**Hand-over after the visit to the cold store, standby power**

The customer runs a refrigerated warehouse and loses stock when the mains fails for more than an hour. They want an open-skid natural gas generator set for their plant room, then the same set at their other sites. With our other enquiries I count on 40 sets a year.

What it has to do:
- Carry 350 kW at 480 V, three-phase with neutral, 60 Hz, power factor 0.8, for as long as the outage lasts.
- Start from a remote contact and take load within 10 seconds.
- Work in a room at up to 40 °C. Its heat must leave through a wall opening at one end of the set.
- Keep within the air permit: 1 g/kWh of NOx and 2 g/kWh of CO.

What it has to fit:
- A doorway 2.9 m wide and 2.9 m high, and a plinth 4.4 m long. It will be bolted down.
- A crane that lifts 6 t, with the set already filled.
- The utility's gas at 2.7 kPa, on a 3 in NPT pipe. No higher pressure is available.
- Two load cables from below, through M63 glands, with NEMA two-hole lugs (14.3 mm holes at 44.45 mm).
- Site supplies of 120 V and 240 V are there for anything that must stay charged or warm.

People walk past it while it runs, so everything that turns must be guarded to ISO 13857. Routine service has to be done from the two long sides.

They had a set scrapped because its engine maker dropped the spares. They want wearing parts for engine and alternator from us for 20 years.

Works cost should stay under 150,000 dollars a set, and new tooling has to pay for itself within the first year's 40 sets.

The designer's answer:

**Speed, cylinders and a gas main at 2.7 kPa**

I rate the set at 400 kW, which leaves a margin over the 350 kW asked. The current is 400,000 / (1.732 × 480 × 0.8) = 601 A. I estimate 24 kW of alternator losses; with 18 kW for the cooling fan and about 4 kW for the coolant pump the engine must find 446 kW. I design the crank for 457 kW.

At 60 Hz the choice is two poles at 3,600 rpm, four at 1,800 or six at 1,200. With a stroke of 142 mm, 3,600 rpm means a mean piston speed of 17 m/s, too fast for long outages. At 1,200 rpm the engine needs half as much displacement again. Four poles give 8.5 m/s and a torque of 457,000 / 188.5 = 2,424 N m.

The 20 years of spares decide against a bought engine: we make the engine and the alternator, and look for bought units that more than one maker can supply. Twelve cylinders of 128 × 142 displace 21.9 L, and 457 kW then asks a mean effective pressure of 13.9 bar. Without turbochargers, at some 7 bar, I would need about 43 L. Six larger cylinders of the same total would be about 161 × 179, with 10.7 m/s of piston speed and a longer flame path, which invites knock on gas.

I set the banks at 90°, because the intake manifold, the throttle and both water rails then lie in the vee. The price is uneven firing: with two rods on each crankpin the intervals alternate between 30° and 90°, where banks at 60° would fire evenly. A viscous damper on the crank pulley is meant to calm the nose; the torsional vibration of crank, discs and alternator shaft still has to be calculated. The six throws mirror each other about the middle, so each bank balances like a straight six, and I can bolt the engine to its pedestals without rubber.

Boost is about 1 bar. Gas added after the compressors would need more pressure than that, and the main has 2.7 kPa. So the gas joins the air in two mixers ahead of the turbochargers, through zero-pressure regulators. The drawback is that pipes and charge cooler hold a combustible mixture. A backfire could burst them, so the cold charge pipe needs a relief valve with a flame trap, whose size has to be worked out. Each 76 mm hose joint sees 4,560 mm² × 0.1 MPa = 456 N, so every pipe and stub under boost has a bead at its mouth, which keeps the clamped hose on. A main valve and a valve for each bank stand in series, all normally closed.

Each piston has a bowl 92 across and 26 deep with a rounded corner, about 167 cm³. With 20 cm³ within the 1.5 mm gasket and some 5 cm³ in the valve pockets and round the top land, compression is about 10.5.

**Where the heat and the exhaust go**

The wall opening settles the front: the radiator stands at that end, and a pusher fan takes room air over the engine and blows it out through charge cooler and core. On the crank's nose, a fan of 1,321 mm would have a tip speed of 124 m/s and sit too low for the core. I raise its axis 255 mm and drive it by belt, 180:280, at 1,157 rpm and 80 m/s. The core is bought for 420 kW; at 660 L/min the coolant cools by about 9 K in it.

The permit calls for a three-way catalyst on each bank, with an oxygen sensor ahead of it and one behind. Catalyst and silencer make a unit 1,105 mm long. Laid lengthwise behind the alternator, which ends at 3,332, it would reach 4,437, beyond the plinth. Upright on the deck over the engine, at 2,130, it would reach 3,235, beyond the door. Beside the engine it would cover starter and oil filters. So both units lie flat above the engine, and the stacks end at 2,560.

They stand on two posts of 100 × 100 × 8 box section, bolted to the block's valley and stayed to the intake manifold. Between its saddles, 538 mm apart, the hot steel grows about 6 mm, so the silencer's saddle slides 8 mm under shoulder screws. Bellows in the risers take the rest. Exhaust manifolds and turbocharger elbows are water-jacketed ductile iron, because people walk past them. Turbines, risers, catalysts and silencers stay hot and bare. They need lagging that is delivered with the set, as a rail would bar the way to plugs and filters; how hot the turbine housings run under it has to be tested.

**Alternator and switchgear**

A two-bearing alternator needs a coupling, a second bearing and an alignment job on every set. I use one bearing: the housing bolts to the flywheel housing (SAE 1), and two 2 mm spring-steel discs (SAE 14) carry the torque. The flywheel's ten M16 screws, at 130 kN each on a radius of 49 mm, hold 10 × 130 × 0.049 × 0.12 = 7.6 kN m by friction, three times the full torque.

The stator has 72 slots and 18 turns a phase at two-thirds pitch, which suppresses the third harmonic in the neutral. A flux of 0.07 Wb a pole puts 1.4 T in the 55.5 mm yoke. A permanent-magnet pilot generator feeds the regulator, so excitation survives a short circuit; whether the current then trips the breaker has to be worked out from its trip curve. Tinned copper bars of 40 × 10 carry 1.5 A/mm². They run to an 800 A breaker, set to 630 A, in a cabinet on the far side with two M63 entries in its floor. The controller is on the near side.

For a quick start, two 2,500 W heaters keep the jacket warm and a charger floats two 12 V batteries in series. The 7 kW starter gives 30 N m × 160/11 = 436 N m on the crank at 151 rpm.

**Skid and lifting**

The rails are 305 mm channels in S235. Two wide-flange beams carry the engine's pedestals and two smaller channels the alternator's. Filled, I take 5,250 kg with its centre at x = 1,790. With a hoisting factor of 1.25 and slings 15° off plumb, each front lug sees 21.7 kN and each rear one 11.6. The lean would bend a 15 mm eye sideways: 5.6 kN × 127 mm / 7,350 mm³ = 97 MPa, plus 28 MPa from the upright pull. Shared by all four lugs, that would suit S235, but only under a spreader frame that holds the 15°. A stiff skid can also leave one rear lug slack. The front lug on that side then takes 21.7 + 11.6 = 33.3 kN, and 125 × 33.3 / 21.7 = 192 MPa would be too near the yield of 235 for a lifting eye. So the eyes are 25 mm thick, for (35 + 17) × 33.3 / 21.7 = 80 MPa, again only under that frame. That is at the root: the 47 mm strip over the eye's hole, the 15 mm base plates, welds, bolts and the rail's web still have to be worked out for 33.3 kN. By simple bending the base plates come close to yield, so they must be thicker. The lugs are bolted on.

**Making forty a year**

The tooling limit decides the castings. Block, flywheel housing, sump, timing cover and both kinds of manifold are cast on foam patterns, which give hollow shapes without core boxes. The twelve heads are all alike, 480 a year, and justify a sand pattern with cores. So do the rocker covers. Block, heads and liners are grey iron; a worn bore costs a liner, not a block. The crank is forged 42CrMo4, nitrided. Pistons are turned and milled from 2618, so they need no die. Stator laminations are stamped: 460 mm of 0.5 mm sheet is 920 a set, 36,800 a year. The skid's rails and beams are sawn from rolled sections; its pedestals, the radiator frame, guards and boxes are cut from sheet and plate by laser and bent.

Turbochargers, mixers, gas valves, cores, fan, starter, breaker, controllers and bearings are bought.

The skid is welded first. The engine is built complete and lowered onto its pedestals, and the alternator slides on from behind, its bolts reached through the adapter's windows. Radiator, gas train, pipes, exhaust, switchgear, controls and batteries follow.

**Check against the hand-over**

- 350 kW: rated 400 kW by calculation; to be tested on a load bank.
- On load in 10 s, 40 °C room, NOx and CO: to be tested.
- Doorway: met, 2,552 mm over the lugs and 2,560 high, against 2,900 each way.
- Plinth: met, 3,962 mm of 4,400, with ten 20 mm anchor holes in the rails.
- Crane: met by calculation, 5,250 kg filled, with 750 kg left for the spreader frame, lagging and relief valve. The dry budget is 4,560 kg, but the parts add up to about 4,990, 9% over, so steel must come out or the stated mass go up. The first set must be weighed.
- Gas: the 3 in NPT inlet is met; the pressure drop at full load is to be tested.
- Load cables: met, with NEMA pads (14.3 mm holes at 44.45 mm) and two M63 entries.
- Site supplies and remote contact: met; the heaters take 240 V, the charger 120 V, and the contact has two terminals in the cabinet.
- Heat out at one end: the radiator and fan are laid out for it, but it needs a duct to the wall opening, and the stacks need a flue out of the room; to be tested on site.
- Guarding: met by the distances. The fan's face mesh has gaps of 19 mm about 130 mm from the blades, and the sloping sides have gaps of 8 mm at 40 mm; the standard asks 120 and 20, so both pass, but the face's distance must be measured on the first set. The alternator's outlet screen is only 77 mm from its fan, where slots of 11 mm would ask 100 and slots of 10 mm still 80. So its slots are 8 mm wide, which asks 20. Each half has 73 of them: 73 × 8 = 584 mm of opening, as much as 53 slots of 11 mm would give. Narrow slots resist the air a little more, so the airflow is to be tested. The end cover's slots are 10 mm wide, with the exciter's rotor over 100 mm behind them.
- Service from the long sides: plugs, filters and drain are placed for it; to be tried on the first set with its lagging on, which narrows the way out for the air filters.
- Spares: still open. For the wearing parts we make, we must keep the tooling for 20 years; piston rings, bearing shells, turbochargers and other bought units need supply agreements as long.
- Cost and tooling payback: not costed, which must be done before any tooling is ordered. Foam patterns, one common head and laser-cut steelwork serve them; the forging dies for crank and rods and the lamination dies weigh against them.

Two more weak spots remain. I estimate the exhaust stand's lowest mode at 35 to 44 Hz, not far above the engine's 30 Hz, so it needs a tap test. The top tank's flat 4 mm walls see an estimated 110 MPa at the cap's 0.9 bar, even with a baffle tying roof to floor; it needs a pressure test.

Two needs are still missed: the model that follows lacks the relief valve and the lagging, whose thickness and fit round saddles and sensors have to be worked out. I won't release it for building until both are in, the lugs' base plates are thicker, and the sums for the lugs' eyes, base plates, welds, bolts, the rail's web and the crank's torsion are done.

design.py (build123d, millimetres) builds the pieces and their assembly, and ends with product, the parts list, where each made piece names the folder of its shop programs. Its other words: bodies: what moves as one, the first standing still; joins: how the copies of a body hold; joints: a tree, each at 0 in the pose drawn; loops: pins that close a linkage; couples: gears, screws, belts and cables; followers: pushed along until they touch; springs: their two ends; cables: drawn only; order: each copy with the way it comes from, and how far; show: about six seconds of the product at work; stands: false if it is held, hung or bolted down; mounted: what a wall, door or bench holds; yearly: how many are made in a year; spec: the ratings, loads, sizes and flows of such a product; drives: what moves each axis; tools: tool points with their payload; harnesses: wires and cables with their ends, holds and runs, cut to length; tolerances: datums, sizes and fits that matter, by piece. Part 1 of 12:

FILE: design.py
"""Open-skid natural gas generator set: 21.9 litre V12, four-pole brushless alternator, 400 kW at 480 V and 60 Hz."""

from contextlib import contextmanager
from functools import cache
from math import acos, asin, atan2, cos, degrees, hypot, pi, radians, sin, sqrt, tan
from typing import NamedTuple

from build123d import *


# ---------------------------------------------------------------- sizes
# Skid. x runs from the radiator end; the controller is on the near side, -y.
SKID_L, SKID_W, RAIL_H, RAIL_B, RAIL_T = 3962, 2184, 305, 75, 9
WEB_Y = SKID_W / 2 - RAIL_B
TOW_HOLE_D, TOW_HOLE_X = 110, 258
ANCHOR_D, ANCHOR_X = 20, (255, 1075, SKID_L / 2, SKID_L - 1075, SKID_L - 255)
EARTH_X, EARTH_Z = (342, 386.45), 64  # NEMA two-hole pad
LUG_X, LUG_W, LUG_H, LUG_T, LUG_EYE_T, LUG_REACH = (888, 3480), 236, 196, 15, 25, 250
LUG_BOLTS = [(x, z) for x in (-78, 78) for z in (-70, 70)]
BEAM_TOP, BEAM_H, BEAM_WEB, BEAM_FLANGE = 400, 203, 7, 11  # W8
FRONT_BEAM_X, FRONT_BEAM_B, REAR_BEAM_X, REAR_BEAM_B = 1128, 203, 2092, 165
BEARER_TOP, BEARER_H, BEARER_B, BEARER_T = 345, 254, 66, 7  # C10
BOXING_Y, PLATE_T = 315, 6
SEAT_X, SEAT_L, SEAT_Y0, SEAT_Y1, SEAT_T = 2540, 406, 175, 275, 10
FOOT_BOLT_X, FOOT_BOLT_Y = (-150, 150), 238
LEG_X, LEG_Y, LEG_W, LEG_T, LEG_TOP, LEG_CAP_T = (1162, 2080), 315, 100, 10, 908, 15
LEG_BOLTS, LEAD_TIE_Z = [(0, 352), (0, 400)], (648, 674)
HEATER_BOLTS, HEATER_Y = [(-48, 0), (48, 0)], (60, -65)
RAD_PLATE_L, RAD_PLATE_W, RAD_PLATE_T = 345, 217, 12

# Engine: 90 degree V12. Its origin is on the crank axis, in the block's front face.
AXIS_Z, ENGINE_X = 1045, 1000
BORE, THROW, ROD_L, CROWN, BANK = 128, 71, 256, 81, 45
PITCH, FIRST_THROW, STAGGER, BLOCK_L = 155, 120, 17, 1015
THROW_X = [FIRST_THROW + PITCH * k for k in range(6)]
MAIN_X = [FIRST_THROW + PITCH * (k - 0.5) for k in range(7)]
DECK = THROW + ROD_L + CROWN
OUTBOARD, INBOARD = -95, 165  # the sides of a bank, from the bore's axis
SKIRT_Y, WALL_Y, CRANKCASE_Y, PAN_Z, VALLEY_Z, VALLEY_FLOOR = 208, 202, 186, -100, 315, 290
KNEE_R, KNEE_X, BARREL_VALLEY, FLANK_GUSSET_X, FLANK_DIMPLE, FLANK_GUSSET = 110, 262, -76, MAIN_X[5] - STAGGER, (361, 45), [(195, -10), (305, 173), (195, 90)]
DRAFT, JOINTING_T = 1.5, 1
MAIN_D, MAIN_L, MAIN_SHELL_T, BULKHEAD, SADDLE_W, THRUST_MAIN = 104, 41, 3, 30, 36, 3
CAP_Y, CAP_H, CAP_BOLT_Y = 95, 85, 74
PIN_D, PIN_SHELL_T, ROD_W, ROD_BOLT_Y, ROD_CAP_H = 82, 2, 33.7, 52, 26
WRIST_D, WRIST_L, SMALL_END_D = 46, 100, 51
NOSE_D, NOSE_END, FLANGE_D, FLANGE_END, CRANK_PILOT_D, WEB_R, CRANK_KEY = 70, -110, 130, 1062, 60, 127, (20, -100, -10)
LINER_D, LINER_COLLAR_D, LINER_RIM_D, LINER_RIM_H, LINER_FOOT, JACKET_D, JACKET_SPAN = 142, 145, 152, 10, 165, 162, (225, 383)
LINER_SEAL_Z, TELL_TALE_Z, LINER_PROUD, BORE_FOOT, RING_Z = (192, 212), 202, 0.1, 136, (64, 54, 44)
CRANK_POSE, FIRING_DELAY = 75, (0, 480, 240, 600, 120, 360)
INLET_PEAK, EXHAUST_PEAK = 465, 255  # crank degrees after firing
CAM_Z, CAM_JOURNAL_D, CAM_BASE_R, CAM_NOSE_R, CAM_NOSE_AT, CAM_FLANK_AT, CAM_HALF = 192, 64, 22, 10, 20, 64, 60
PUSH_Y = CAM_Z * sin(radians(BANK))
GEAR_M, CRANK_TEETH, CAM_TEETH, PUMP_TEETH, GEAR_X = 4, 32, 64, 34, (-32, -4)
OIL_PUMP_X, OIL_PUMP_BOLT_Y, OIL_PUMP_FOOT, DELIVERY_Y, OIL_PORT_D = 38, (-116, 158), 14, 120, 20
GALLERY_D, FEED_GALLERY, RETURN_GALLERY, MAIN_GALLERY, COOLER_PORT_X = 22, (174, 20), (182, 56), (0, 262), (460, 640)
JET_GALLERY, JET_SEAT, JET_AIM = (55, 198), (52, 167), (-22, 38)
GASKET_T, HEAD_H, HEAD_W = 1.5, 110, 151
HEAD_Z = DECK + GASKET_T
HEAD_BOLTS, HEAD_BOLT_SEAT, HEAD_BOLT_L = [(s * x, y) for x, y in ((60, -76), (54, 82)) for s in (-1, 1)], 90, 130
WATER_HOLES, ROCKER_FEED, HEAD_DRAIN = [(-28, 86), (28, 86)], (STAGGER - PITCH / 2, PUSH_Y), (68, -58)
VALVE_X, VALVE_D, STEM_D, THROAT_D, GUIDE_D, VALVE_TIP, SPRING_L = 31, 50, 11, 42, 18, 166, 44
ROCKER_Y, ROCKER_Z, ROCKER_W, ROCKER_SHAFT_D, ROCKER_PAD_R, TAPPET_D, TAPPET_L = 75, 156, 20, 22, 8, 36, 70
PUSHROD_D, BALL_D, STAND_L, STAND_W, STAND_SEAT, STAND_TOP = 12, 8, 94, 34, 107, 176
COVER_BOLTS, COVER_SEAT, COVER_WALL = [(-60, 34), (60, 116)], 45, 4.5
PLUG_AT, PLUG_TILT, PLUG_SEAT = (-6, -40, 0), 18, 22
PORT_Z, PORT_D, EXHAUST_PORT_X, EXHAUST_PORT_D, WATER_Z, WATER_PORT_D = 45, 38, 27, 35, 84, 22
EXHAUST_BOLTS, EXHAUST_GRIPS, INTAKE_BOLTS, INTAKE_GRIPS = [(40, 11), (-32, 52)], (14, 112), [(55, 13), (-55, 98)], (14, 104)
LOG_Y, LOG_Z, LOG_W, LOG_H, LOG_BORE, LOG_X = 520, 235, 124, (-65, 75), 72, (0, 986)
LOG_BOLTS, LOG_FLANGE, LOG_WATER_R, LOG_WALL = [(y, z) for y in (-56, 56) for z in (-56, 56)], 140, 52, 8
TURBO_X, TURBO_LEAN, TURBO_RISE, TURBO_FOOT, COMPRESSOR_X = 1205, 25, 325, 95, -110
TURBO_Y, TURBO_Z = LOG_Y - TURBO_RISE * sin(radians(TURBO_LEAN)), LOG_Z + TURBO_RISE * cos(radians(TURBO_LEAN))
TURBO_BOLTS = [(x, y) for x in (-52, 52) for y in (-30, 30)]
INTAKE_X, INTAKE_LOG, WATER_RAIL = (25, 1004), (182, 496), (244, 527)
AIR_BRIDGE_X, WATER_BRIDGE_X, THROTTLE_X, VENT_X, STAY_FOOT = 290, 618, 215, 660, (-168, 602)
VENT_D, NIPPLE_D, COOLER_HOSE_BORE, NIPPLE_L, NIPPLE_IN, NIPPLE_WALL = 10, 19, 25, 35, 10, 2
THROTTLE_BOLTS = [(y, z) for y in (-42, 42) for z in (-42, 42)]
PAN_BOLTS = [(x, s * (CRANKCASE_Y + SKIRT_Y) / 2) for x in (30, *THROW_X, BLOCK_L - 20) for s in (-1, 1)]
PAN_NOSE_X, PAN_NOSE_Y, PAN_NOSE_ROOM, PAN_NOSE_BOLTS, PAN_END_BOLTS = -52, 125, 85, [(-32, -108), (-32, 108)], [(BLOCK_L - 12, y) for y in (-60, 60)]
PAN_DRAIN, DIPSTICK_AT, FILLER_AT, BREATHER_AT = (MAIN_X[4], 198, -290), (400, 226, -72), (300, 240, 19), (258, -30, 305)
TIMING_DEPTH, TIMING_FLANGE, SEAL_BOSS_X, FRONT_SEAL = 58, 12, -50, (95, 120)
TIMING_WALL = 14  # the front wall carries fan and tensioner, and sets the camshaft's end float
FRONT_MOUNT_BOLTS, MOUNT_PAD_T, MOUNT_FOOT_T = [(x, z) for x in (-68, 68) for z in (-48, -2)], 16, 24
REAR_MOUNT_BOLTS = [(x, z) for x in (-44, 44) for z in (-85, 0)]
HOUSING_L, HOUSING_Y, HOUSING_TOP, HOUSING_WALL, REAR_SEAL_D = 135, 290, 285, 30, 160
HOUSING_DOWELS = [(s * 190, -25) for s in (-1, 1)]
HOUSING_BOLTS = [(s * y, z) for s in (-1, 1) for y, z in ((170, -70), (150, 20), (150, 130), (70, 215))]
SAE_BORE, SAE_CIRCLE, SAE_RIM = 511.2, 530.2, 553  # SAE housing 1
DISC_D, DISC_CIRCLE, DISC_DEPTH, DISC_T = 466.7, 438.15, 25.4, 4  # SAE flywheel 14
RING_M, RING_TEETH, PINION_TEETH, RING_SEAT_D, RING_W = 3, 160, 11, 406, 20
STARTER_ANGLE, STARTER_TRAVEL, STARTER_BOLTS = 189, 22, [(-232, 40), (-232, -182)]
CRANK_PULLEY_D, FAN_PULLEY_D, PUMP_PULLEY_D, DYNAMO_PULLEY_D = 180, 280, 130, 70
FAN_BELT_X, PUMP_BELT_X, DYNAMO_BELT_X = (-190, -150), (-142, -124), (-118, -100)
FAN_Z, FAN_D, FAN_X, FAN_BEARING_X = 255, 1321, -400, (-169, -323)
WATER_PUMP, DYNAMO, TENSIONER, IDLER, IDLER_D = (233, 233), (330, -10), (140, 160), (122, 98), 76
BELT_GUARD_X, BELT_GUARD_T, GUARD_BACK_T, GUARD_BACK_BOLTS = (-212, 0), 2, 3, [(-185, -80), (185, -80), (-297, 215), (311, 212)]
BYPASS_D, BYPASS_X, BYPASS_Y, BYPASS_Z = 38, -40, (228, 244), (310, 450)  # at the pump and at the thermostat

# Gas, air and exhaust, from the engine's origin
TRAIN_Y, TRAIN_Z, SHELF_Z, VALVE_AT, MIXER_AT = 405, 628, 565, 440, 847
SHELF_BOLTS, UNIT_BOLTS = [(-30, 200), (30, 200)], [(-28, TRAIN_Y), (28, TRAIN_Y)]
REGULATOR_AT, GAS_HOSE_X = (612, 520, 535), (724, 945)
GAS_ELBOW_X, GAS_ELBOW_REACH, GAS_ELBOW_D = 216, 57, 72
HEADER_X, HEADER_D, MAIN_VALVE_Y, MAIN_VALVE_Z = 278, 60.3, 680, -215
FILTER_D, FILTER_Z = 242, (735, 965)
CHARGE_D, WATER_D, HOSE_L, HOSE_GAP, HOSE_T = 76.2, 63.5, 70, 10, 5
POST_X, POST_W, POST_FOOT_T, POST_BOLT_X = (480, 784), 100, 12, (-72, 72)
DECK_X, DECK_Y, DECK_Z, DECK_LIP = (385, 985), 300, 1085, 45
CAN_Y, CAN_Z, CAN_D, CAN_X, STACK_X, STACK_TOP = 222, 1267, 305, (120, 410), 335, 1515
CAT_D, CAT_X, CONE_L, EXHAUST_D, STACK_D, SHELL_T = 250, (830, 1050), 130, 88.9, 101.6, 1.5
RISER_X, RISER_R, RISER_JOINT_X, FLEX_AT, FLEX_L = 1436, 110, 1225, 300, 210
SADDLE_X, SADDLE_BOLT_Y, LEAD_HOLES = (400, 938), (-40, 40), [(876, -150), (876, -5)]

# Radiator, in the skid's coordinates
RAD_X, RAD_Y, RAD_TOP, RAD_T, RAD_FLANGE, RAD_CAP_H = (130, 310), 950, 2328, 4, 105, 56
RAD_MID = sum(RAD_X) / 2
RAD_BOLTS = [(x, y) for x in (175, 265) for y in (-895, 895)]
CLEAT_Z, CLEAT_OUT, CORE_X, COOLER_X = (765, 1230, 1695, 2160), 25, 195, 278
SHROUD_Y, SHROUD_X, SHROUD_T, SHROUD_LIP, FAN_RING_D, FAN_RING_L = 845, 600, 2.5, 35, 1350, 60
SHROUD = [(RAD_X[1], 365), (410, 365), (SHROUD_X, 515), (SHROUD_X, 2130), (420, 2268), (RAD_X[1], 2268)]
SHROUD_SCREW_Z = [420 + 50 * k for k in range(37)]
CHARGE_Y, HOT_Z, COLD_Z, WATER_Y, TOP_HOSE_Z, BOTTOM_HOSE_Z, STUB_X = -775, 1711, 1515, 540, 1980, 430, 596
HOT_Y, HOT_DIP, HOT_BRANCH_D, HOT_BRANCH_RISE = -105, 13, 63.5, 62
TANK_Y, TANK_X, TANK_Z, FILLER = 750, 680, (2153, 2312), (540, -250)
TANK_T, NECK_Z = 4, TANK_Z[1] - 2.5  # the tank's flat walls bend to 110 MPa at the cap's pressure
TANK_VENTS, TANK_SPARE, TANK_OUTLET, DRAIN_COCK = [(-205, 2282), (135, 2282)], (-680, 2282), (640, 100), (345, -835, 392)
CORE_VENT = (345, 300, 2291)
GUARD_X, GUARD_T, GUARD_LIP, GUARD_PITCH, GUARD_WIRE_D = 785, 3, 30, 23, 4
FINE_PITCH, FINE_WIRE_D = 10, 2
GUARD = [(0, -755), (838, -755), (838, -20), (425, 680), (0, 680)]  # one half, from the fan's axis
GUARD_SCREWS = [(60, 699), (370, 699), (100, -774), (440, -774), (780, -774)]
BRACE_FOOT, BRACE_W, BRACE_T, BRACE_LUG_T = (1160, 432), 40, 20, 10

# Alternator. Its origin is on the axis, in the flywheel housing's face.
ALT_X = ENGINE_X + BLOCK_L + HOUSING_L
BARREL_R, BARREL_T, BARREL_X, ADAPTER_R, SHAFT_HEIGHT = 305, 10, (130, 1010), 316, 330
CORE_SPAN, STATOR_D, STATOR_BORE, AIR_GAP, SLOTS, TOOTH_W, SLOT_H, END_TURN = (240, 700), 594, 400, 2.5, 72, 7.6, 30, 80
AIR_DUCTS, AIR_DUCT_H, AIR_DUCT_ANGLE = 12, 9, 25  # they leave 55.5 of yoke: 1.4 T for 0.07 Wb a pole
POLE_W, SHOE_W, YOKE, SHOE_UNDER, COIL_W, CORE_SEAT_D = 120, 230, 103, 152, 41, 120
DAMPER_D, DAMPER_T, DAMPER_R, DAMPER_ANGLES = 12, 8, 184, (-22, 0, 22)
HUB_CIRCLE, HUB_D, HUB_END, HUB_SEAT_D = 165, 200, 90, 100
EXCITER_X, EXCITER_D, EXCITER_SEAT_D, EXCITER_CIRCLE, EXCITER_SLOTS, DIODE_X = (850, 910), 220, 95, 330, 24, 795
BEARING_X, BRACKET_X, BRACKET_D, ADAPTER_CIRCLE, ADAPTER_SPIGOT = 975, (965, 1020), 596, 560, 524
END_COVER_X, CAP_END_X, CAP_CIRCLE, PILOT_CIRCLE = 1060, 1182, 276, 200
BOX_X, BOX_Y, BOX_Z, BOX_T = (630, 1010), 320, (55, 591), 3
LID_SCREWS = [(x, y) for x in (670, 970) for y in (-304, 304)]
BAR_X, NEUTRAL_X, BAR_Z, BAR_W, BAR_T, INSULATOR_Y, INSULATOR_H = (810, 880, 950), 735, 445, 40, 10, (-90, 150), 50
CABINET_X, CABINET_W, CABINET_Z, CABINET_DEPTH, CABINET_T, DOOR_DEPTH = 883, 556, (-409, 793), 190, 2, 20
CABINET_BOLTS, LOAD_ENTRIES = [(x, z) for x in (670, 970) for z in (115, 545)], (-70, 70)
BAR_WINDOW = (700, 995, 395, 505)
BREAKER_Y, BREAKER_Z, BREAKER_H, TERMINAL_Y, TERMINAL_Z = 405, 250, 275, 430, 118
BREAKER_SCREWS = [(BAR_X[1] + x, BREAKER_Z + z) for x in (-35, 35) for z in (-85, 85)]
PAD_SUPPORT_Z, PAD_SUPPORT_EAR = 158, 112  # below and beside the breaker's middle
PAD_SUPPORT_SCREWS = [(BAR_X[1] + s * PAD_SUPPORT_EAR, BREAKER_Z - PAD_SUPPORT_Z) for s in (-1, 1)]
HINGE_Z, LATCH = (-250, 630), (1118, 190)
BRACKET_SPAN, BRACKET_Z, SHELF_Y = (580, 965), (-75, 335), -525
BRACKET_BOLTS = [(x, z) for x in (655, 925) for z in (100, 290)]
CONTROL_X, CONTROL_W, CONTROL_Z, CONTROL_H, CONTROL_Y = 750, 420, 490, 250, (-520, -330)
CONTROL_FEET = [(x, y) for x in (620, 925) for y in (-478, -365)]
PANEL_AT, STOP_AT, HORN_AT, RESETS_AT = (-35, 2), (156, -68), (156, 72), [(156 + x, 23) for x in (-14, 14)]
CHARGER_X, CHARGER_Z, CHARGER_SIZE, CHARGER_SCREW_Z = 780, 103, (194, 172, 264), (-43, 249)
BOARD_W, BOARD_H, BOARD_T, BOARD_Z, STANDOFF_H = 136, 120, 2, 10, 10
BOARD_SCREWS = [(x, y) for x in (-61, 61) for y in (-53, 53)]
GLAND_HOLE, BOX_GLAND, BOX_GROMMET, GROMMET_HOLE = 25.3, (-285, 165), (665, 385), 32  # gland hole M25
DIN_SPAN, DIN_Z, DIN_DEPTH, STRIP_X, CHARGER_BREAKER_X = (700, 930), 665, 7.5, 755, 825
TRAY_Y, TRAY_Z, TRAY_T, SHORE_Y = (340, 420), 770, 6, 670

# Batteries: two group 8D, side by side
BATTERY_X, BATTERY_Y, BATTERY_SIZE = 2535, -622, (280, 527, 212)
CRATE_L, CRATE_W, CRATE_H, CRATE_END, CRATE_T = 592, 676, 222, 212, 2
RUNNER_Y, RUNNER_W, RUNNER_H = 250, 135, 55
CRATE_BOLT_X, CRATE_BOLT_Y, CRATE_EDGE, CRATE_HOLE_Z = (-230, 230), RUNNER_Y + 36, 15, (40, 145)
TIE_TOP, TIE_FOOT, TIE_D, TIE_OUT, HOLD_DOWN_T = (42, 232), (280, 88), 6, 16, 3

X, Y, Z = Vector(1, 0, 0), Vector(0, 1, 0), Vector(0, 0, 1)
ADD, CUT, KEEP = Mode.ADD, Mode.SUBTRACT, Mode.INTERSECT
NEAR, FAR = -1, 1
SIDES, HAND = (NEAR, FAR), {NEAR: "Near", FAR: "Far"}
CLEAR = {3: 3.4, 4: 4.5, 5: 5.5, 6: 6.6, 8: 9, 10: 11, 12: 13.5, 16: 17.5, 20: 22, 24: 26}
COARSE = {3: 0.5, 4: 0.7, 5: 0.8, 6: 1, 8: 1.25, 10: 1.5, 12: 1.75, 16: 2, 20: 2.5, 24: 3}
DRILL_POINT = 31  # the slope of a 118 degree point
PILOT, TAPPING_CLEAR = 5, 7  # for 6.3 tapping screws
DEVICE_HOLE, LOAD_ENTRY_D = 22.3, 63.3  # 22 mm hole, gland hole M63

STEEL, SHEET, IRON, DUCTILE, ALLOY = "mild steel S235", "steel DC01", "cast iron GJL-300", "ductile iron", "aluminium A356"
CRMO, STAINLESS, LAMINATION = "alloy steel 42CrMo4", "stainless steel 304", "electrical steel M400-50A"
WHITE, BLACK, GREY, BRIGHT = "#e8e5e0 paint", "#1d1d20 paint", "#77797d paint", "steel"


# ---------------------------------------------------------------- sketches and features
def polar(r, angle, centre=(0, 0)):
    return centre[0] + r * cos(radians(angle)), centre[1] + r * sin(radians(angle))


def circle_of(d, count, start=0, centre=(0, 0)):
    return [polar(d / 2, start + 360 * k / count, centre) for k in range(count)]


def on_line(a, b, z):
    return a[0] + (b[0] - a[0]) * (z - a[1]) / (b[1] - a[1]), z


def at_x(x, points):
    return [(x, y, z) for y, z in points]


def at_y(y, points):
    return [(x, y, z) for x, z in points]


def at_z(z, points):
    return [(x, y, z) for x, y in points]


def spot(frame, point):
    return (frame * Pos(Vector(point))).position


def aim(frame, way):
    return spot(frame, way) - frame.position


def facing(point, way):
    return Plane(origin=Vector(point), z_dir=Vector(way)).location


def route(points, radii, closed=False):
    """Straights through the points, with an arc of its radius at each corner."""
    points, corners, edges = [Vector(p) for p in points], [], []
    for k, (p, r) in enumerate(zip(points, radii)):
        if not r or not closed and k in (0, len(points) - 1):
            corners.append((p, None, p))
            continue
        a, b = (points[k - 1] - p).normalized(), (points[(k + 1) % len(points)] - p).normalized()
        half = acos(a.dot(b)) / 2
        corners.append((p + a * (r / tan(half)), p + (a + b).normalized() * (r / sin(half) - r), p + b * (r / tan(half))))
    for k, (start, middle, end) in enumerate(corners):
        if middle is not None:
            edges.append(Edge.make_three_point_arc(start, middle, end))
        onward = corners[(k + 1) % len(corners)][0]
        if (closed or k < len(corners) - 1) and (onward - end).length > 1e-6:
            edges.append(Edge.make_line(end, onward))
    return Wire(edges)


def outline(points):
    """A face through (u, v) or (u, v, corner radius)."""
    return Face(route([p[:2] for p in points], [p[2] if len(p) > 2 else 0 for p in points], closed=True))


def oblong(u0, u1, v0, v1, r=0):
    return [(u0, v0, r), (u1, v0, r), (u1, v1, r), (u0, v1, r)]


def both_ways(half):
    return [*half, *((-p[0], *p[1:]) for p in reversed(half))]


def hull(circles, grow=0):
    """The face that a band drawn round the circles (u, v, r), listed anticlockwise, encloses."""
    pairs = zip(circles, [*circles[1:], circles[0]])
    normals = [degrees(atan2(b[1] - a[1], b[0] - a[0]) - acos((a[2] - b[2]) / hypot(b[0] - a[0], b[1] - a[1]))) for a, b in pairs]
    edges = []
    for k, c in enumerate(circles):
        start, onward = normals[k - 1], circles[(k + 1) % len(circles)]
        wrap = (normals[k] - start) % 360
        edges.append(Edge.make_three_point_arc(*(polar(c[2] + grow, start + wrap * f, c) for f in (0, 0.5, 1))))
        edges.append(Edge.make_line(polar(c[2] + grow, normals[k], c), polar(onward[2] + grow, normals[k], onward)))
    return Face(Wire(edges))


def strip(points, t, r=None):
    """The section of a bent sheet: the metal lies to the left of the line, r is the inside radius."""
    points, r, one, other = [Vector(p) for p in points], r or t, [], []
    ways = [(b - a).normalized() for a, b in zip(points, points[1:])]
    for p, a, b in zip(points, [ways[0], *ways], [*ways, ways[-1]]):
        turn = a.cross(b).Z
        q = p + (Z.cross(a) + Z.cross(b)) * (t / (1 + a.dot(b)))
        radii = (0, 0) if abs(turn) < 1e-9 else (r + t, r) if turn > 0 else (r, r + t)
        one.append((p.X, p.Y, radii[0]))
        other.append((q.X, q.Y, radii[1]))
    return one + other[::-1]


def gear_face(module, teeth, tooth_at=0, backlash=0.2):
    """Involute teeth, 20 degrees."""
    pitch = module * teeth / 2
    base, root, tip = pitch * cos(radians(20)), pitch - 1.25 * module, pitch + module
    low = max(base, root)
    flank = [low, (low + tip) / 2, tip]
    half = [degrees((pi * module / 2 - backlash) / (2 * pitch) + tan(radians(20)) - radians(20) - tan(acos(base / r)) + acos(base / r)) for r in flank]
    edges = []
    for k in range(teeth):
        a = tooth_at + 360 * k / teeth
        up, down = [polar(r, a - h) for r, h in zip(flank, half)], [polar(r, a + h) for r, h in zip(flank, half)][::-1]
        onward = a + 360 / teeth - half[0]
        gap = [down[-1], *([polar(root, a + half[0]), polar(root, onward)] if root < low else []), polar(low, onward)]
        edges += [Edge.make_three_point_arc(*up), Edge.make_line(up[-1], down[0]), Edge.make_three_point_arc(*down)]
        edges += [Edge.make_line(p, q) for p, q in zip(gap, gap[1:])]
    return Face(Wire(edges))


def prism(sketch, axis, start, end, mode=ADD, frame=Location()):
    """Extrudes a sketch, or several, along an axis. X: the sketch is in (y, z); Y: (x, z); Z: (x, y)."""
    several = isinstance(sketch, list) and not isinstance(sketch[0], tuple)
    plane = Plane.YZ if axis is X else Plane.XZ if axis is Y else Plane.XY
    place = frame * Pos(axis * min(start, end)) * plane.location
    faces = [place * (outline(s) if isinstance(s, list) else s) for s in (sketch if several else [sketch])]
    extrude(faces, abs(end - start), dir=aim(frame, axis), mode=mode)


def drafted(sketch, axis, start, end, mode=ADD, frame=Location(), angle=DRAFT):
    """A prism that narrows from start to end, so that it leaves the sand."""
    body = Solid.extrude(outline(sketch) if isinstance(sketch, list) else sketch, Z * abs(end - start))
    body = body.draft([face for face in body.faces() if abs(face.normal_at().Z) < 0.5], Plane.XY, angle)
    plane = Plane.YZ if axis is X else Plane.XZ if axis is Y else Plane.XY
    if plane.z_dir.dot(axis) * (end - start) < 0:
        body = body.mirror(Plane.XY)
    add(frame * Pos(axis * start) * plane.location * body, mode=mode)


def slab(x0, x1, y0, y1, z0, z1, mode=ADD, r=0, frame=Location()):
    prism(oblong(x0, x1, y0, y1, r), Z, z0, z1, mode, frame)


def lathe(profile, axis=Z, at=(0, 0, 0), mode=ADD):
    """Revolves (radius, distance along the axis) or (radius, distance, corner radius)."""
    revolve(facing(at, axis) * Plane.XZ.location * outline(profile), Axis(at, axis), mode=mode)


def revolved(outside, inside=None, axis=Z):
    """A turned body between two profiles that run the same way; solid, if there is no inside."""
    lathe([*outside, *reversed(inside or [(0, outside[0][1]), (0, outside[-1][1])])], axis)


def chamfered(d, start, end, lead=1):
    """The profile of a round with a lead-in at each end; of a bore, if the lead is negative."""
    return [(d / 2 - lead, start), (d / 2, start + abs(lead)), (d / 2, end - abs(lead)), (d / 2 - lead, end)]


def ring(outer, inner, start, end, axis=Z, at=(0, 0, 0), mode=ADD):
    lathe(oblong(inner / 2, outer / 2, start, end), axis, at, mode)


def bosses(points, way, d, length, mode=ADD):
    with Locations(*[facing(p, way) for p in points]):
        Cylinder(d / 2, length, align=(Align.CENTER, Align.CENTER, Align.MIN), mode=mode)


def holes(points, way, d, depth):
    bosses(points, way, d, depth, CUT)


class Holes(NamedTuple):
    """Like holes, from their mouths along one way. A blind thread ends two pitches short of the depth; face is the diameter faced round the mouth."""
    points: list
    way: Vector
    d: float
    depth: float
    blind: bool = False
    pitch: float = 0
    reamed: bool = False
    counterbore: tuple = ()
    face: float = 0


def tapped(points, way, d, depth, pitch=None, blind=True, **more):
    return Holes(points, way, d, depth, blind, pitch or COARSE[d], **more)


def drilling(a, b, d, beyond=0):
    way = (Vector(b) - Vector(a)).normalized()
    return Holes([Vector(a) - way * beyond], way, d, (Vector(b) - Vector(a)).length + 2 * beyond)


def drill(*patterns):
    sizes = lambda h: filter(None, ((h.d, h.depth), h.counterbore))
    add([Solid.make_cylinder(d / 2, depth, Plane(facing(p, h.way))) for h in patterns for d, depth in sizes(h) for p in h.points], mode=CUT)


def pads(h, length, stock):
    """The cast bosses that are faced at the mouths of those holes."""
    bosses([Vector(p) - h.way * stock for p in h.points], h.way, h.face - 2, length + stock)


def mouths(h):
    """A frame on the seat of each hole, with z looking out of it."""
    return [facing(Vector(p) + h.way * (h.counterbore[1] if h.counterbore else 0), -h.way) for p in h.points]


def between(a, b, d, mode=ADD):
    bosses([a], Vector(b) - Vector(a), d, (Vector(b) - Vector(a)).length, mode)


def hexagons(points, way, across, height, mode=ADD):
    for p in points:
        prism(circle_of(across / cos(radians(30)), 6), Z, 0, height, mode, facing(p, way))


def pipe(points, d, wall, radius, mode=ADD):
    """Sweeps a tube, or with no wall a rod, along straights and bends."""
    plane = Plane(origin=Vector(points[0]), z_dir=Vector(points[1]) - Vector(points[0]))
    section = Face(Wire.make_circle(d / 2, plane), [Wire.make_circle(d / 2 - wall, plane)] if wall else [])
    sweep(section, route(points, [radius] * len(points)), mode=mode)


def tray(points, t, flanges, frame=Location()):
    """A sheet on z = 0 with an anticlockwise outline, folded up along the edges named: {edge: (height, lip)}. A lip turns in if positive, out if negative."""
    points, n = [Vector(p[:2]) for p in points], len(points)
    ways = [(points[(k + 1) % n] - points[k]).normalized() for k in range(n)]
    inset = [2 * t if k in flanges else 0 for k in range(n)]
    floor = [points[k] + (ways[k] * inset[k - 1] - ways[k - 1] * inset[k]) / ways[k - 1].cross(ways[k]).Z for k in range(n)]
    prism([(p.X, p.Y) for p in floor], Z, 0, t, frame=frame)
    for k, (height, lip) in flanges.items():
        line = [(0, 0), (2 * t, 0), (2 * t, height - t * (lip < 0))]
        line += [(2 * t - lip, line[-1][1])] if lip else []
        edge = Plane(origin=floor[(k + 1) % n], x_dir=-ways[k], z_dir=Z).location
        prism(strip(line, t), X, 0.5, (floor[(k + 1) % n] - floor[k]).length - 0.5, frame=frame * edge)


def all_round(height, lip=0):
    return dict.fromkeys(range(4), (height, lip))


def channel(h, b, t):
    return [(0, 0), (b, 0), (b, t), (t, t), (t, h - t), (b, h - t), (b, h), (0, h)]


def box_tube(w, h, wall, axis, start, end):
    for inset, mode in ((0, ADD), (wall, CUT)):
        prism(oblong(inset - w / 2, w / 2 - inset, inset - h / 2, h / 2 - inset, 2 * wall - inset), axis, start, end, mode)


def other_hand(part, plane=Plane.XZ):
    with BuildPart() as p:
        add(part)
        mirror(about=plane, mode=Mode.REPLACE)
    return p.part


PIECES = {}


def piece(name, **entry):
    """Enters the piece that a function makes in the list of pieces."""
    def enter(function):
        function = cache(function)
        function.piece, PIECES[name] = name, entry
        return function
    return enter


def made(name, material, finish, **more):
    return piece(name, folder=name.lower().replace(" ", "_").replace("-", "_"), material=material, finish=finish, **more)


def bought(name, sold_as, material, finish, grams, **more):
    return piece(name, bought=sold_as, material=material, finish=finish, grams=grams, **more)


def threads(points, way, d, depth, male=False, pitch=None):
    return [{"male": male, "d": d, "pitch": pitch or COARSE[d], "from": list(p), "to": list(Vector(p) + way * depth)} for p in points]


def fitting(name, sold_as, grams, d, pitch, reach, finish="zinc steel"):
    return bought(name, sold_as, "steel", finish, grams, threads=threads([(0, 0, 0)], -Z, d, reach, True, pitch))


class Terminal(NamedTuple):
    """Where wires end on a unit: the kind of end, its place, the way out, and the way of its row of pins or, under a ring, of its stud."""
    by: str
    at: tuple
    out: Vector
    row: Vector = None
    pitch: float = 0


def plug_size(by):
    pins = int(by.split()[-1])
    return {"Superseal": (2 + 6 * pins, 13, 12), "Deutsch": (6.5 + 2.25 * pins, 16, 14), "pluggable": (5.08 * pins, 15, 8)}[by.split()[0]]


def sockets(*terminals, wall=2, play=0.25):
    """The shroud of each plug, with its keying pin."""
    for t in terminals:
        (w, h, depth), frame = plug_size(t.by), Plane(t.at, t.row, t.out).location
        slab(-w / 2 - wall, w / 2 + wall, -h / 2 - wall, h / 2 + wall, -depth - 3 * wall, 0, r=wall, frame=frame)
        slab(-w / 2 - play, w / 2 + play, -h / 2 - play, h / 2 + play, -depth, 0, CUT, frame=frame)
        bosses([t.at], -t.out, 3, depth)


def cord_grips(*terminals, d=16, length=20):
    """The glands through which a unit's cables leave."""
    for t in terminals:
        bosses([t.at], -t.out, d, length)
        hexagons([Vector(t.at) - t.out * 3], -t.out, d + 3, 8)


def snap_arms(hole, sheet, length, frame=Location()):
    """Two barbed arms in a stem that goes down from z = 0 through a panel; they are rooted at their far ends."""
    r, w = hole / 2, 1 + hole / 25
    for place in (frame, frame * Rot(0, 0, 180)):
        slab(r - 2.5, r + 1, -w - 0.8, w + 0.8, -length, 0, CUT, frame=place)
        prism([(r - 1.4, -length), (r - 0.45, -length), (r + 0.5, -sheet - 0.5), (r + 0.5, -sheet), (r - 0.45, -sheet), (r - 0.45, -0.5), (r - 1.4, -0.5)], Y, -w, w, frame=place)


def tie_bridge(frame=Location()):
    slab(-8, 8, -6, 6, 0, 7, r=2, frame=frame)
    slab(-4, 4, -6, 6, 2.5, 5, CUT, frame=frame)


def tie_slots(places, apart, along=X, w=6):
    """Two slots for a cable tie at each place; the bundle lies along the bridge between them."""
    u, v = (w / 2 + 1, w / 2) if along is X else (w / 2, w / 2 + 1)
    centres = [(x, y + s * apart / 2) if along is X else (x + s * apart / 2, y) for x, y in places for s in SIDES]
    return [oblong(x - u, x + u, y - v, y + v, 1.5) for x, y in sorted(set(centres))]


# ---------------------------------------------------------------- standard parts
HEXAGON = {6: (10, 4, 5.2), 8: (13, 5.3, 6.8), 10: (16, 6.4, 8.4), 12: (18, 7.5, 10.8), 16: (24, 10, 14.8), 20: (30, 12.5, 18), 24: (36, 15, 21.5)}
SOCKET = {5: (8.5, 4), 6: (10, 5), 8: (13, 6), 10: (16, 8), 12: (18, 10), 16: (24, 14)}


@cache
def make_hex_bolt(d, length):
    with BuildPart() as p:
        hexagons([(0, 0, 0)], Z, *HEXAGON[d][:2])
        bosses([(0, 0, 0)], -Z, d, length)
    return p.part


CONICAL = {6: (14, 1.5), 10: (23, 2.5), 12: (29, 3)}  # DIN 6796, pressed flat


@cache
def make_washered_bolt(d, length):
    """The length is what stands out of the washer."""
    with BuildPart() as p:
        across, t = CONICAL[d]
        revolved([(d / 2, -length), (d / 2, 0), (across / 2, 0), (across / 2, t)])
        hexagons([(0, 0, t)], Z, *HEXAGON[d][:2])
    return p.part


def sems_bolt(d, length):
    @bought(f"Bar bolt M{d}", f"hexagon screw M{d} x {length + CONICAL[d][1]:g}, 8.8, with captive conical spring washer, DIN 6900-5", "steel", "zinc steel", round(d * d * (length + 25) / 160), threads=threads([(0, 0, 0)], -Z, d, length, True))
    def make():
        return make_washered_bolt(d, length)
    return make


make_bar_bolt_6, make_bar_bolt_10, make_bar_bolt_12 = sems_bolt(6, 10.5), sems_bolt(10, 27.5), sems_bolt(12, 37)


def screw_set(screw, seats, out):
    """Like screws that are sold and fitted together."""
    with BuildPart() as p:
        add([facing(q, out) * screw for q in seats])
    return p.part


@bought("Bar nut M12", "hexagon nut M12, class 8, with captive conical spring washer", "steel", "zinc steel", 30, threads=threads([(0, 0, CONICAL[12][1])], Z, 12, HEXAGON[12][2]))
def make_bar_nut():
    with BuildPart() as p:
        across, t = CONICAL[12]
        ring(across, 13, 0, t)
        add(Pos(0, 0, t) * make_nut(12))
    return p.part


@cache
def make_cap_screw(d, length):
    with BuildPart() as p:
        bosses([(0, 0, 0)], Z, SOCKET[d][0], d)
        bosses([(0, 0, 0)], -Z, d, length)
        hexagons([(0, 0, 0.45 * d)], Z, SOCKET[d][1], d, CUT)
    return p.part


@cache
def make_tapping_screw(d, length):
    with BuildPart() as p:
        lathe([(0, -length), (0.1 * d, -length), (d / 2, 0.8 * d - length), (d / 2, 0), (0.95 * d, 0), (0.95 * d, 0.48 * d), (0.63 * d, 0.83 * d), (0, 0.83 * d)])
    return p.part


@cache
def make_pan_screw(d, length):
    with BuildPart() as p:
        lathe([(0, -length), (d / 2, -length), (d / 2, 0), (d, 0), (d, 0.35 * d), (0.6 * d, 0.78 * d), (0, 0.78 * d)])
        for u, v in ((0.5 * d, 0.1 * d), (0.1 * d, 0.5 * d)):
            slab(-u, u, -v, v, 0.3 * d, d, CUT)
    return p.part


@cache
def make_nut(d):
    with BuildPart() as p:
        hexagons([(0, 0, 0)], Z, HEXAGON[d][0], HEXAGON[d][2])
        holes([(0, 0, 0)], Z, d, HEXAGON[d][2])
    return p.part


def sleeve(outer, inner, length):
    with BuildPart() as p:
        ring(outer, inner, 0, length)
    return p.part


def screw_plug(d):
    @bought(f"Screw plug M{d}", f"gallery plug M{d} x 1.5 with thread sealant, hexagon socket {d // 2}", "steel", "zinc steel", d * d // 19, threads=threads([(0, 0, 0)], -Z, d, 10, True, 1.5))
    def make():
        with BuildPart() as p:
            bosses([(0, 0, 0)], -Z, d, 10)
            hexagons([(0, 0, 0)], -Z, d / 2, 5, CUT)
        return p.part
    return make


make_screw_plug_12, make_screw_plug_24 = screw_plug(12), screw_plug(24)
CORD, CORD_GROOVE = 3, (4, 2.3)  # an O-ring's cord, and the width and depth of its groove in a flange


def face_seal(name, bore, rubber):
    @piece(name, bought=f"ORING {bore}x{CORD}", material=f"rubber {rubber}")
    def make():
        with BuildPart() as p:
            Torus((bore + CORD) / 2, CORD / 2)
        return p.part
    make.outside = bore + 2 * CORD
    return make


def seal_groove(seal, at, way):
    ring(seal.outside, seal.outside - 2 * CORD_GROOVE[0], 0, CORD_GROOVE[1], way, at, CUT)


make_oil_cooler_seal, make_water_pump_seal = face_seal("Oil cooler seal", 26, "FKM"), face_seal("Water pump seal", 66, "EPDM")
make_thermostat_seal, make_throttle_seal = face_seal("Thermostat seal", 74, "EPDM"), face_seal("Throttle seal", 82, "FKM")


def cup_plug(d):
    with BuildPart() as p:
        lathe([(0, 0), (d / 2 + 0.03, 0, 2), (d / 2 + 0.03, 10), (d / 2 - 1.5, 10), (d / 2 - 1.5, 1.5), (0, 1.5)])
    return p.part


def dowel(d, length):
    @piece(f"Dowel {d}x{length}", bought=f"ISO2338 {d}x{length}")
    def make():
        with BuildPart() as p:
            revolved(chamfered(d, 0, length, d / 10))
        return p.part
    return make


make_dowel, make_cam_dowel = dowel(12, 24), dowel(8, 20)


# ---------------------------------------------------------------- skid
def rail_holes(side):
    """For towing, lifting lugs, earth pad and anchor bolts."""
    web = (([(x, RAIL_H / 2) for x in (TOW_HOLE_X, SKID_L - TOW_HOLE_X)], TOW_HOLE_D), ([(lug + x, RAIL_H / 2 + z) for lug in LUG_X for x, z in LUG_BOLTS], CLEAR[24]), ([(x, EARTH_Z) for x in EARTH_X], 14.3))
    return [*(Holes(at_y(side * RAIL_T, points), -side * Y, d, RAIL_T) for points, d in web), Holes([(x, side * 42, 0) for x in ANCHOR_X], Z, ANCHOR_D, RAIL_T)]


@made("Near rail", STEEL, WHITE)
def make_near_rail():
    with BuildPart() as p:
        prism([(-y, z) for y, z in channel(RAIL_H, RAIL_B, RAIL_T)], X, 0, SKID_L)  # C12 x 20.7 with one wall thickness
        drill(*rail_holes(NEAR))
    return p.part


@made("Far rail", STEEL, WHITE)
def make_far_rail():
    return other_hand(make_near_rail())


@made("End channel", STEEL, WHITE)
def make_end_channel():
    with BuildPart() as p:
        prism(channel(RAIL_H, RAIL_B, RAIL_T), Y, -WEB_Y, WEB_Y)
    return p.part


def heater_holes(heater_y):
    return tapped([(x, heater_y + y, 0) for x, y in HEATER_BOLTS], -Z, 8, BEAM_FLANGE, blind=False)


SHORE_BOLTS, BEAM_TIES = [(-20, y) for y in (-112, 112)], [(58, y) for y in (200, 420)]
PIPE_STAY_THREAD = tapped([(-66, WATER_Y, 0)], -Z, 8, BEAM_FLANGE, blind=False)
FRONT_BEAM_HOLES = [heater_holes(HEATER_Y[0]), PIPE_STAY_THREAD]
REAR_BEAM_HOLES = [heater_holes(HEATER_Y[1]), tapped([(x, SHORE_Y + y, 0) for x, y in SHORE_BOLTS], -Z, 8, BEAM_FLANGE, blind=False),
                   Holes([(x + s * 9, y, 0) for x, y in BEAM_TIES for s in SIDES], -Z, 8, BEAM_FLANGE)]


def cross_beam(width, patterns):
    with BuildPart() as p:
        b, w, f = width / 2, BEAM_WEB / 2, BEAM_FLANGE
        prism(both_ways([(b, -BEAM_H), (b, f - BEAM_H), (w, f - BEAM_H), (w, -f), (b, -f), (b, 0)]), Y, -WEB_Y, WEB_Y)
        drill(*patterns)
    return p.part


@made("Front beam", STEEL, WHITE)
def make_front_beam():
    return cross_beam(FRONT_BEAM_B, FRONT_BEAM_HOLES)


@made("Rear beam", STEEL, WHITE)
def make_rear_beam():
    return cross_beam(REAR_BEAM_B, REAR_BEAM_HOLES)


def beam_cap(width):
    with BuildPart() as p:
        prism(oblong(-width / 2, width / 2, 0, BEAM_TOP - RAIL_H), Y, 0, PLATE_T)
    return p.part


@made("Front beam cap", STEEL, WHITE)
def make_front_beam_cap():
    return beam_cap(FRONT_BEAM_B)


@made("Rear beam cap", STEEL, WHITE)
def make_rear_beam_cap():
    return beam_cap(REAR_BEAM_B)


@made("Beam boxing plate", STEEL, WHITE)
def make_beam_boxing_plate():
    with BuildPart() as p:
        prism(oblong(-BOXING_Y, BOXING_Y, BEAM_FLANGE - BEAM_H, -BEAM_FLANGE), X, -PLATE_T, 0)
    return p.part


@made("Bearer", STEEL, WHITE)
def make_bearer():
    with BuildPart() as p:
        prism(channel(BEARER_H, BEARER_B, BEARER_T), Y, -WEB_Y, WEB_Y)
    return p.part


@made("Bearer boxing plate", STEEL, WHITE)
def make_bearer_boxing_plate():
    with BuildPart() as p:
        prism(oblong(-BOXING_Y, BOXING_Y, BEARER_T - BEARER_H, -BEARER_T), X, -PLATE_T, 0)
    return p.part


@made("Radiator plate", STEEL, WHITE)
def make_radiator_plate():
    with BuildPart() as p:
        slab(0, RAD_PLATE_L, -RAD_PLATE_W, 0, -RAD_PLATE_T / 2, RAD_PLATE_T / 2)
        holes([(x - RAIL_B, y - WEB_Y, RAD_PLATE_T / 2) for x, y in RAD_BOLTS if y > 0], -Z, CLEAR[16], RAD_PLATE_T)
    return p.part


@made("Lug base", STEEL, BLACK)
def make_lug_base():
    with BuildPart() as p:
        prism(oblong(-LUG_W / 2, LUG_W / 2, -LUG_H / 2, LUG_H / 2, 15), Y, 0, LUG_T)
        holes(at_y(0, LUG_BOLTS), Y, CLEAR[24], LUG_T)
    return p.part


@made("Lug eye", STEEL, BLACK)
def make_lug_eye():
    with BuildPart() as p:
        prism([(LUG_T, -LUG_H / 2), (LUG_REACH, -LUG_H / 2, 25), (LUG_REACH, LUG_H / 2, 25), (LUG_T, LUG_H / 2)], X, -LUG_EYE_T / 2, LUG_EYE_T / 2)
        holes([(-LUG_EYE_T, LUG_REACH - 108, 0)], X, 102, 2 * LUG_EYE_T)
    return p.part


LEG_H, LEG_FOOT, LEG_HEAD = LEG_TOP - LEG_CAP_T - BEAM_TOP, 175, 108


@made("Engine pedestal", STEEL, WHITE)
def make_engine_pedestal():  # too deep a channel for the brake, so one side is welded on
    with BuildPart() as p:
        prism(strip([(-LEG_W / 2, LEG_FOOT), (-LEG_W / 2, 0), (LEG_W / 2 - LEG_T, 0)], LEG_T, 16), Z, 0, LEG_H)
        prism([(LEG_FOOT, 0), (LEG_FOOT, LEG_H), (LEG_HEAD, LEG_H)], X, -LEG_W, LEG_W, CUT)
        prism(tie_slots([(0, z - BEAM_TOP) for z in LEAD_TIE_Z], LEAD_TIE_Z[1] - LEAD_TIE_Z[0], w=10), Y, 0, LEG_T, CUT)
    return p.part


@made("Pedestal side", STEEL, WHITE)
def make_pedestal_side():
    with BuildPart() as p:
        prism([(0, 0), (LEG_FOOT, 0), (LEG_HEAD, LEG_H), (0, LEG_H)], X, LEG_W / 2 - LEG_T, LEG_W / 2)
    return p.part


@made("Pedestal cap", STEEL, WHITE)
def make_pedestal_cap():
    with BuildPart() as p:
        slab(-62, 62, -5, 122, -LEG_CAP_T, 0, r=6)
        holes([(x, y - LEG_Y, 0) for x, y in LEG_BOLTS], -Z, CLEAR[16], LEG_CAP_T)
    return p.part


SEAT_H = AXIS_Z - SHAFT_HEIGHT - BEARER_TOP


PEDESTAL_EARTH = tapped([(-170, SEAT_T, 200)], -Y, 10, SEAT_T, blind=False)

@made("Alternator pedestal", STEEL, WHITE)
def make_alternator_pedestal():
    with BuildPart() as p:
        reach = SEAT_Y1 - SEAT_Y0
        prism(strip([(reach, SEAT_H), (0, SEAT_H), (0, 0), (reach, 0)], SEAT_T, 12), X, -SEAT_L / 2, SEAT_L / 2)
        holes([(x, FOOT_BOLT_Y - SEAT_Y0, SEAT_H) for x in FOOT_BOLT_X], -Z, CLEAR[20], SEAT_T)
        drill(PEDESTAL_EARTH)
    return p.part


@made("Pedestal gusset", STEEL, WHITE)
def make_pedestal_gusset():
    with BuildPart() as p:
        t, snipe = SEAT_T, 25
        prism([(snipe, t), (95, t), (95, SEAT_H - t), (snipe, SEAT_H - t), (t, SEAT_H - snipe), (t, snipe)], X, -t / 2, t / 2)
    return p.part


TRAY_X = (LEG_X[0] + LEG_W / 2, LEG_X[1] - LEG_W / 2)
UPPER_TIES, LOWER_TIES = ([(sum(TRAY_X) / 2 + pitch * (k - (count - 1) / 2), TRAY_Y[1] - 20) for k in range(count)] for count, pitch in ((2, 440), (3, 345)))
HOSE_GUIDES = [(1270, TRAY_Y[0] + 25), (1934, TRAY_Y[0] + 35)]
VALVE_TIES = [(x, TRAY_Y[0] + 26) for x in (1480, 1780)]
TRAY_EARTH = tapped([(TRAY_X[1] - 30, TRAY_Y[0] + 23, TRAY_T)], -Z, 10, TRAY_T, blind=False)


@made("Cable tray", STEEL, WHITE)
def make_cable_tray():  # between the far pedestals: it carries the charging and heater cables and guides the heaters' cold hoses
    with BuildPart() as p:
        slab(*TRAY_X, *TRAY_Y, 0, TRAY_T)
        prism(tie_slots(UPPER_TIES + LOWER_TIES + VALVE_TIES, 18), Z, 0, TRAY_T, CUT)
        holes(at_z(0, HOSE_GUIDES), Z, 38, TRAY_T)
        drill(TRAY_EARTH)
    return p.part


# ---------------------------------------------------------------- engine: block and running gear
def bank(side, x=0):
    """A bank's frame: z up the bore, y toward the vee."""
    return Pos(x, 0, 0) * Rot(0, 0, 0 if side == NEAR else 180) * Rot(BANK, 0, 0)


def bores(side):
    return [bank(side, x + side * STAGGER) for x in THROW_X]


def on_bank(side, points):
    return [spot(frame, p) for frame in bores(side) for p in points]


def across(y, z):
    """A point of the far bank's section, as (y, z) of the engine."""
    p = spot(bank(FAR), (0, y, z))
    return p.Y, p.Z


def cycle(side, k):
    """Crank degrees since that cylinder fired."""
    return (CRANK_POSE - FIRING_DELAY[k] + side * BANK + (360 if side == FAR else 0)) % 720


def past_peak(side, k, peak):
    """Cam degrees since that valve was fully open."""
    return ((cycle(side, k) - peak + 360) % 720 - 360) / 2


def cam_lift(angle):
    left = CAM_HALF - abs(angle)
    flank = degrees(asin(CAM_NOSE_AT * sin(radians(CAM_HALF)) / (CAM_FLANK_AT + CAM_BASE_R - CAM_NOSE_R)))
    if left <= 0:
        return 0
    return CAM_FLANK_AT * (1 - cos(radians(left))) if left < flank else CAM_NOSE_AT * cos(radians(angle)) + CAM_NOSE_R - CAM_BASE_R


VALVES = (("inlet", -VALVE_X, INLET_PEAK), ("exhaust", VALVE_X, EXHAUST_PEAK))
VALVE_AXES, PUSHRODS = ([(x, y) for _, x, _ in VALVES] for y in (0, PUSH_Y))
OIL_PUMP = (0, -GEAR_M * (CRANK_TEETH + PUMP_TEETH) / 2)
STARTER = polar(RING_M * (RING_TEETH + PINION_TEETH) / 2 + 0.5, STARTER_ANGLE)
TIMING_ROOM = [(*OIL_PUMP, 78), (*TENSIONER, 12), (0, CAM_Z, 137)]
TIMING_BOLTS = [*(polar(157, a, (0, CAM_Z)) for a in (30, 70, 110, 160)), (-148, 130), (-130, 30), (-112, -66), (117, -66), (138, 20), (160, 110)]
TIMING_DOWELS = [(-119, -20), (163, 190)]
SPINDLE_BOLTS, WATER_PUMP_BOLTS = circle_of(100, 4, 45, (0, FAN_Z)), circle_of(104, 3, 60, WATER_PUMP)
CAM_DOWEL, *CAM_BOLTS = [polar(20, a) for a in (270, 90, 210, 330)]  # the dowel times the gear
CRANK_DOWEL, *CRANK_BOLTS = circle_of(98, 11, 90)
DAMPER_BOLTS, FAN_BOLTS = circle_of(130, 6), circle_of(146, 6)
DYNAMO_BOLTS, COOLER_BOLTS, ECU_BOLTS = [(18, -48), (56, -48)], [(400, -50), (400, -2), (700, -50), (700, 50)], [(775, -20), (985, -20)]
SPARE_BOSSES = [(352, -52), (507, -52), (507, 4)]
MAIN_BORE, ROD_BORE = MAIN_D + 2 * MAIN_SHELL_T, PIN_D + 2 * PIN_SHELL_T
DOWN = {side: aim(bank(side), -Z) for side in SIDES}
TANG_D, TANG_H = 6, 5

# Oil: pump, riser, feed gallery, cooler and filters, return gallery, transfer drilling, jet gallery and main gallery. From there past the
# grooved cam journals to the mains and, metered by the head gaskets, to the rockers; by hose to the turbochargers
TRANSFER_WAY = (Vector(0, *MAIN_GALLERY) - Vector(0, *RETURN_GALLERY)).normalized()
TRANSFER_MOUTH = Vector(OIL_PUMP_X, *RETURN_GALLERY) - TRANSFER_WAY * 56
COOLER_PORTS = [(x, z) for x, (_, z) in zip(COOLER_PORT_X, (FEED_GALLERY, RETURN_GALLERY))]
COOLER_PAD = (376, 724, SKIRT_Y, SKIRT_Y + 10, 0, 79)
GALLERY_PLUGS, JET_PLUG = tapped(at_x(0, [FEED_GALLERY, RETURN_GALLERY, MAIN_GALLERY]), X, 24, 16, 1.5), tapped(at_x(0, [JET_GALLERY]), X, 12, 16, 1.5)
TRANSFER_PLUG = tapped([TRANSFER_MOUTH], TRANSFER_WAY, 24, 47, 1.5, counterbore=(25, 31))
OIL_PUMP_BOLTS = tapped([(OIL_PUMP_X, y, PAN_Z) for y in OIL_PUMP_BOLT_Y], Z, 12, 28)
JET_PORTS, JET = tapped([(x, *JET_SEAT) for x in THROW_X], Z, 10, 17, 1, face=18), Pos(0, *JET_SEAT) * Rot(180, 0, 0)
TURBO_OIL_FEEDS = tapped([(x, 0, VALLEY_Z) for x in (925, 965)], -Z, 12, 18, 1.5)
TURBO_OIL_DRAINS = Holes(at_x(BLOCK_L, both_ways([across(120.5, 355)])[::-1]), -X, NIPPLE_D, 14, blind=True, reamed=True)  # into the last pushrod chests, outboard of the rocker feeds
OIL_FILLER = tapped([FILLER_AT], DOWN[FAR], 36, 24, 2, face=56)
BREATHER = tapped([BREATHER_AT], -Z, 22, 18, 1.5, face=42)
CAM_PLUG_X, LINER_SEAT, LINER_LEAD = BLOCK_L - 11, LINER_RIM_H - LINER_PROUD, 15


def jacket_wall(side, k, x, z):
    """A mouth on a pad outside that cylinder's jacket, and the way in."""
    return [spot(bores(side)[k], (x, OUTBOARD - 3, z))], aim(bank(side), Y)


# Each heater draws from the floor of the far jacket. The front one delivers high into the near bank, the rear one into the far bank.
HEATER_PORTS = [Holes(*jacket_wall(*place), NIPPLE_D, 38, reamed=True, face=36) for place in ((NEAR, 0, -20, 340), (FAR, 1, 36, 245), (FAR, 4, 0, 340), (FAR, 5, -36, 245))]
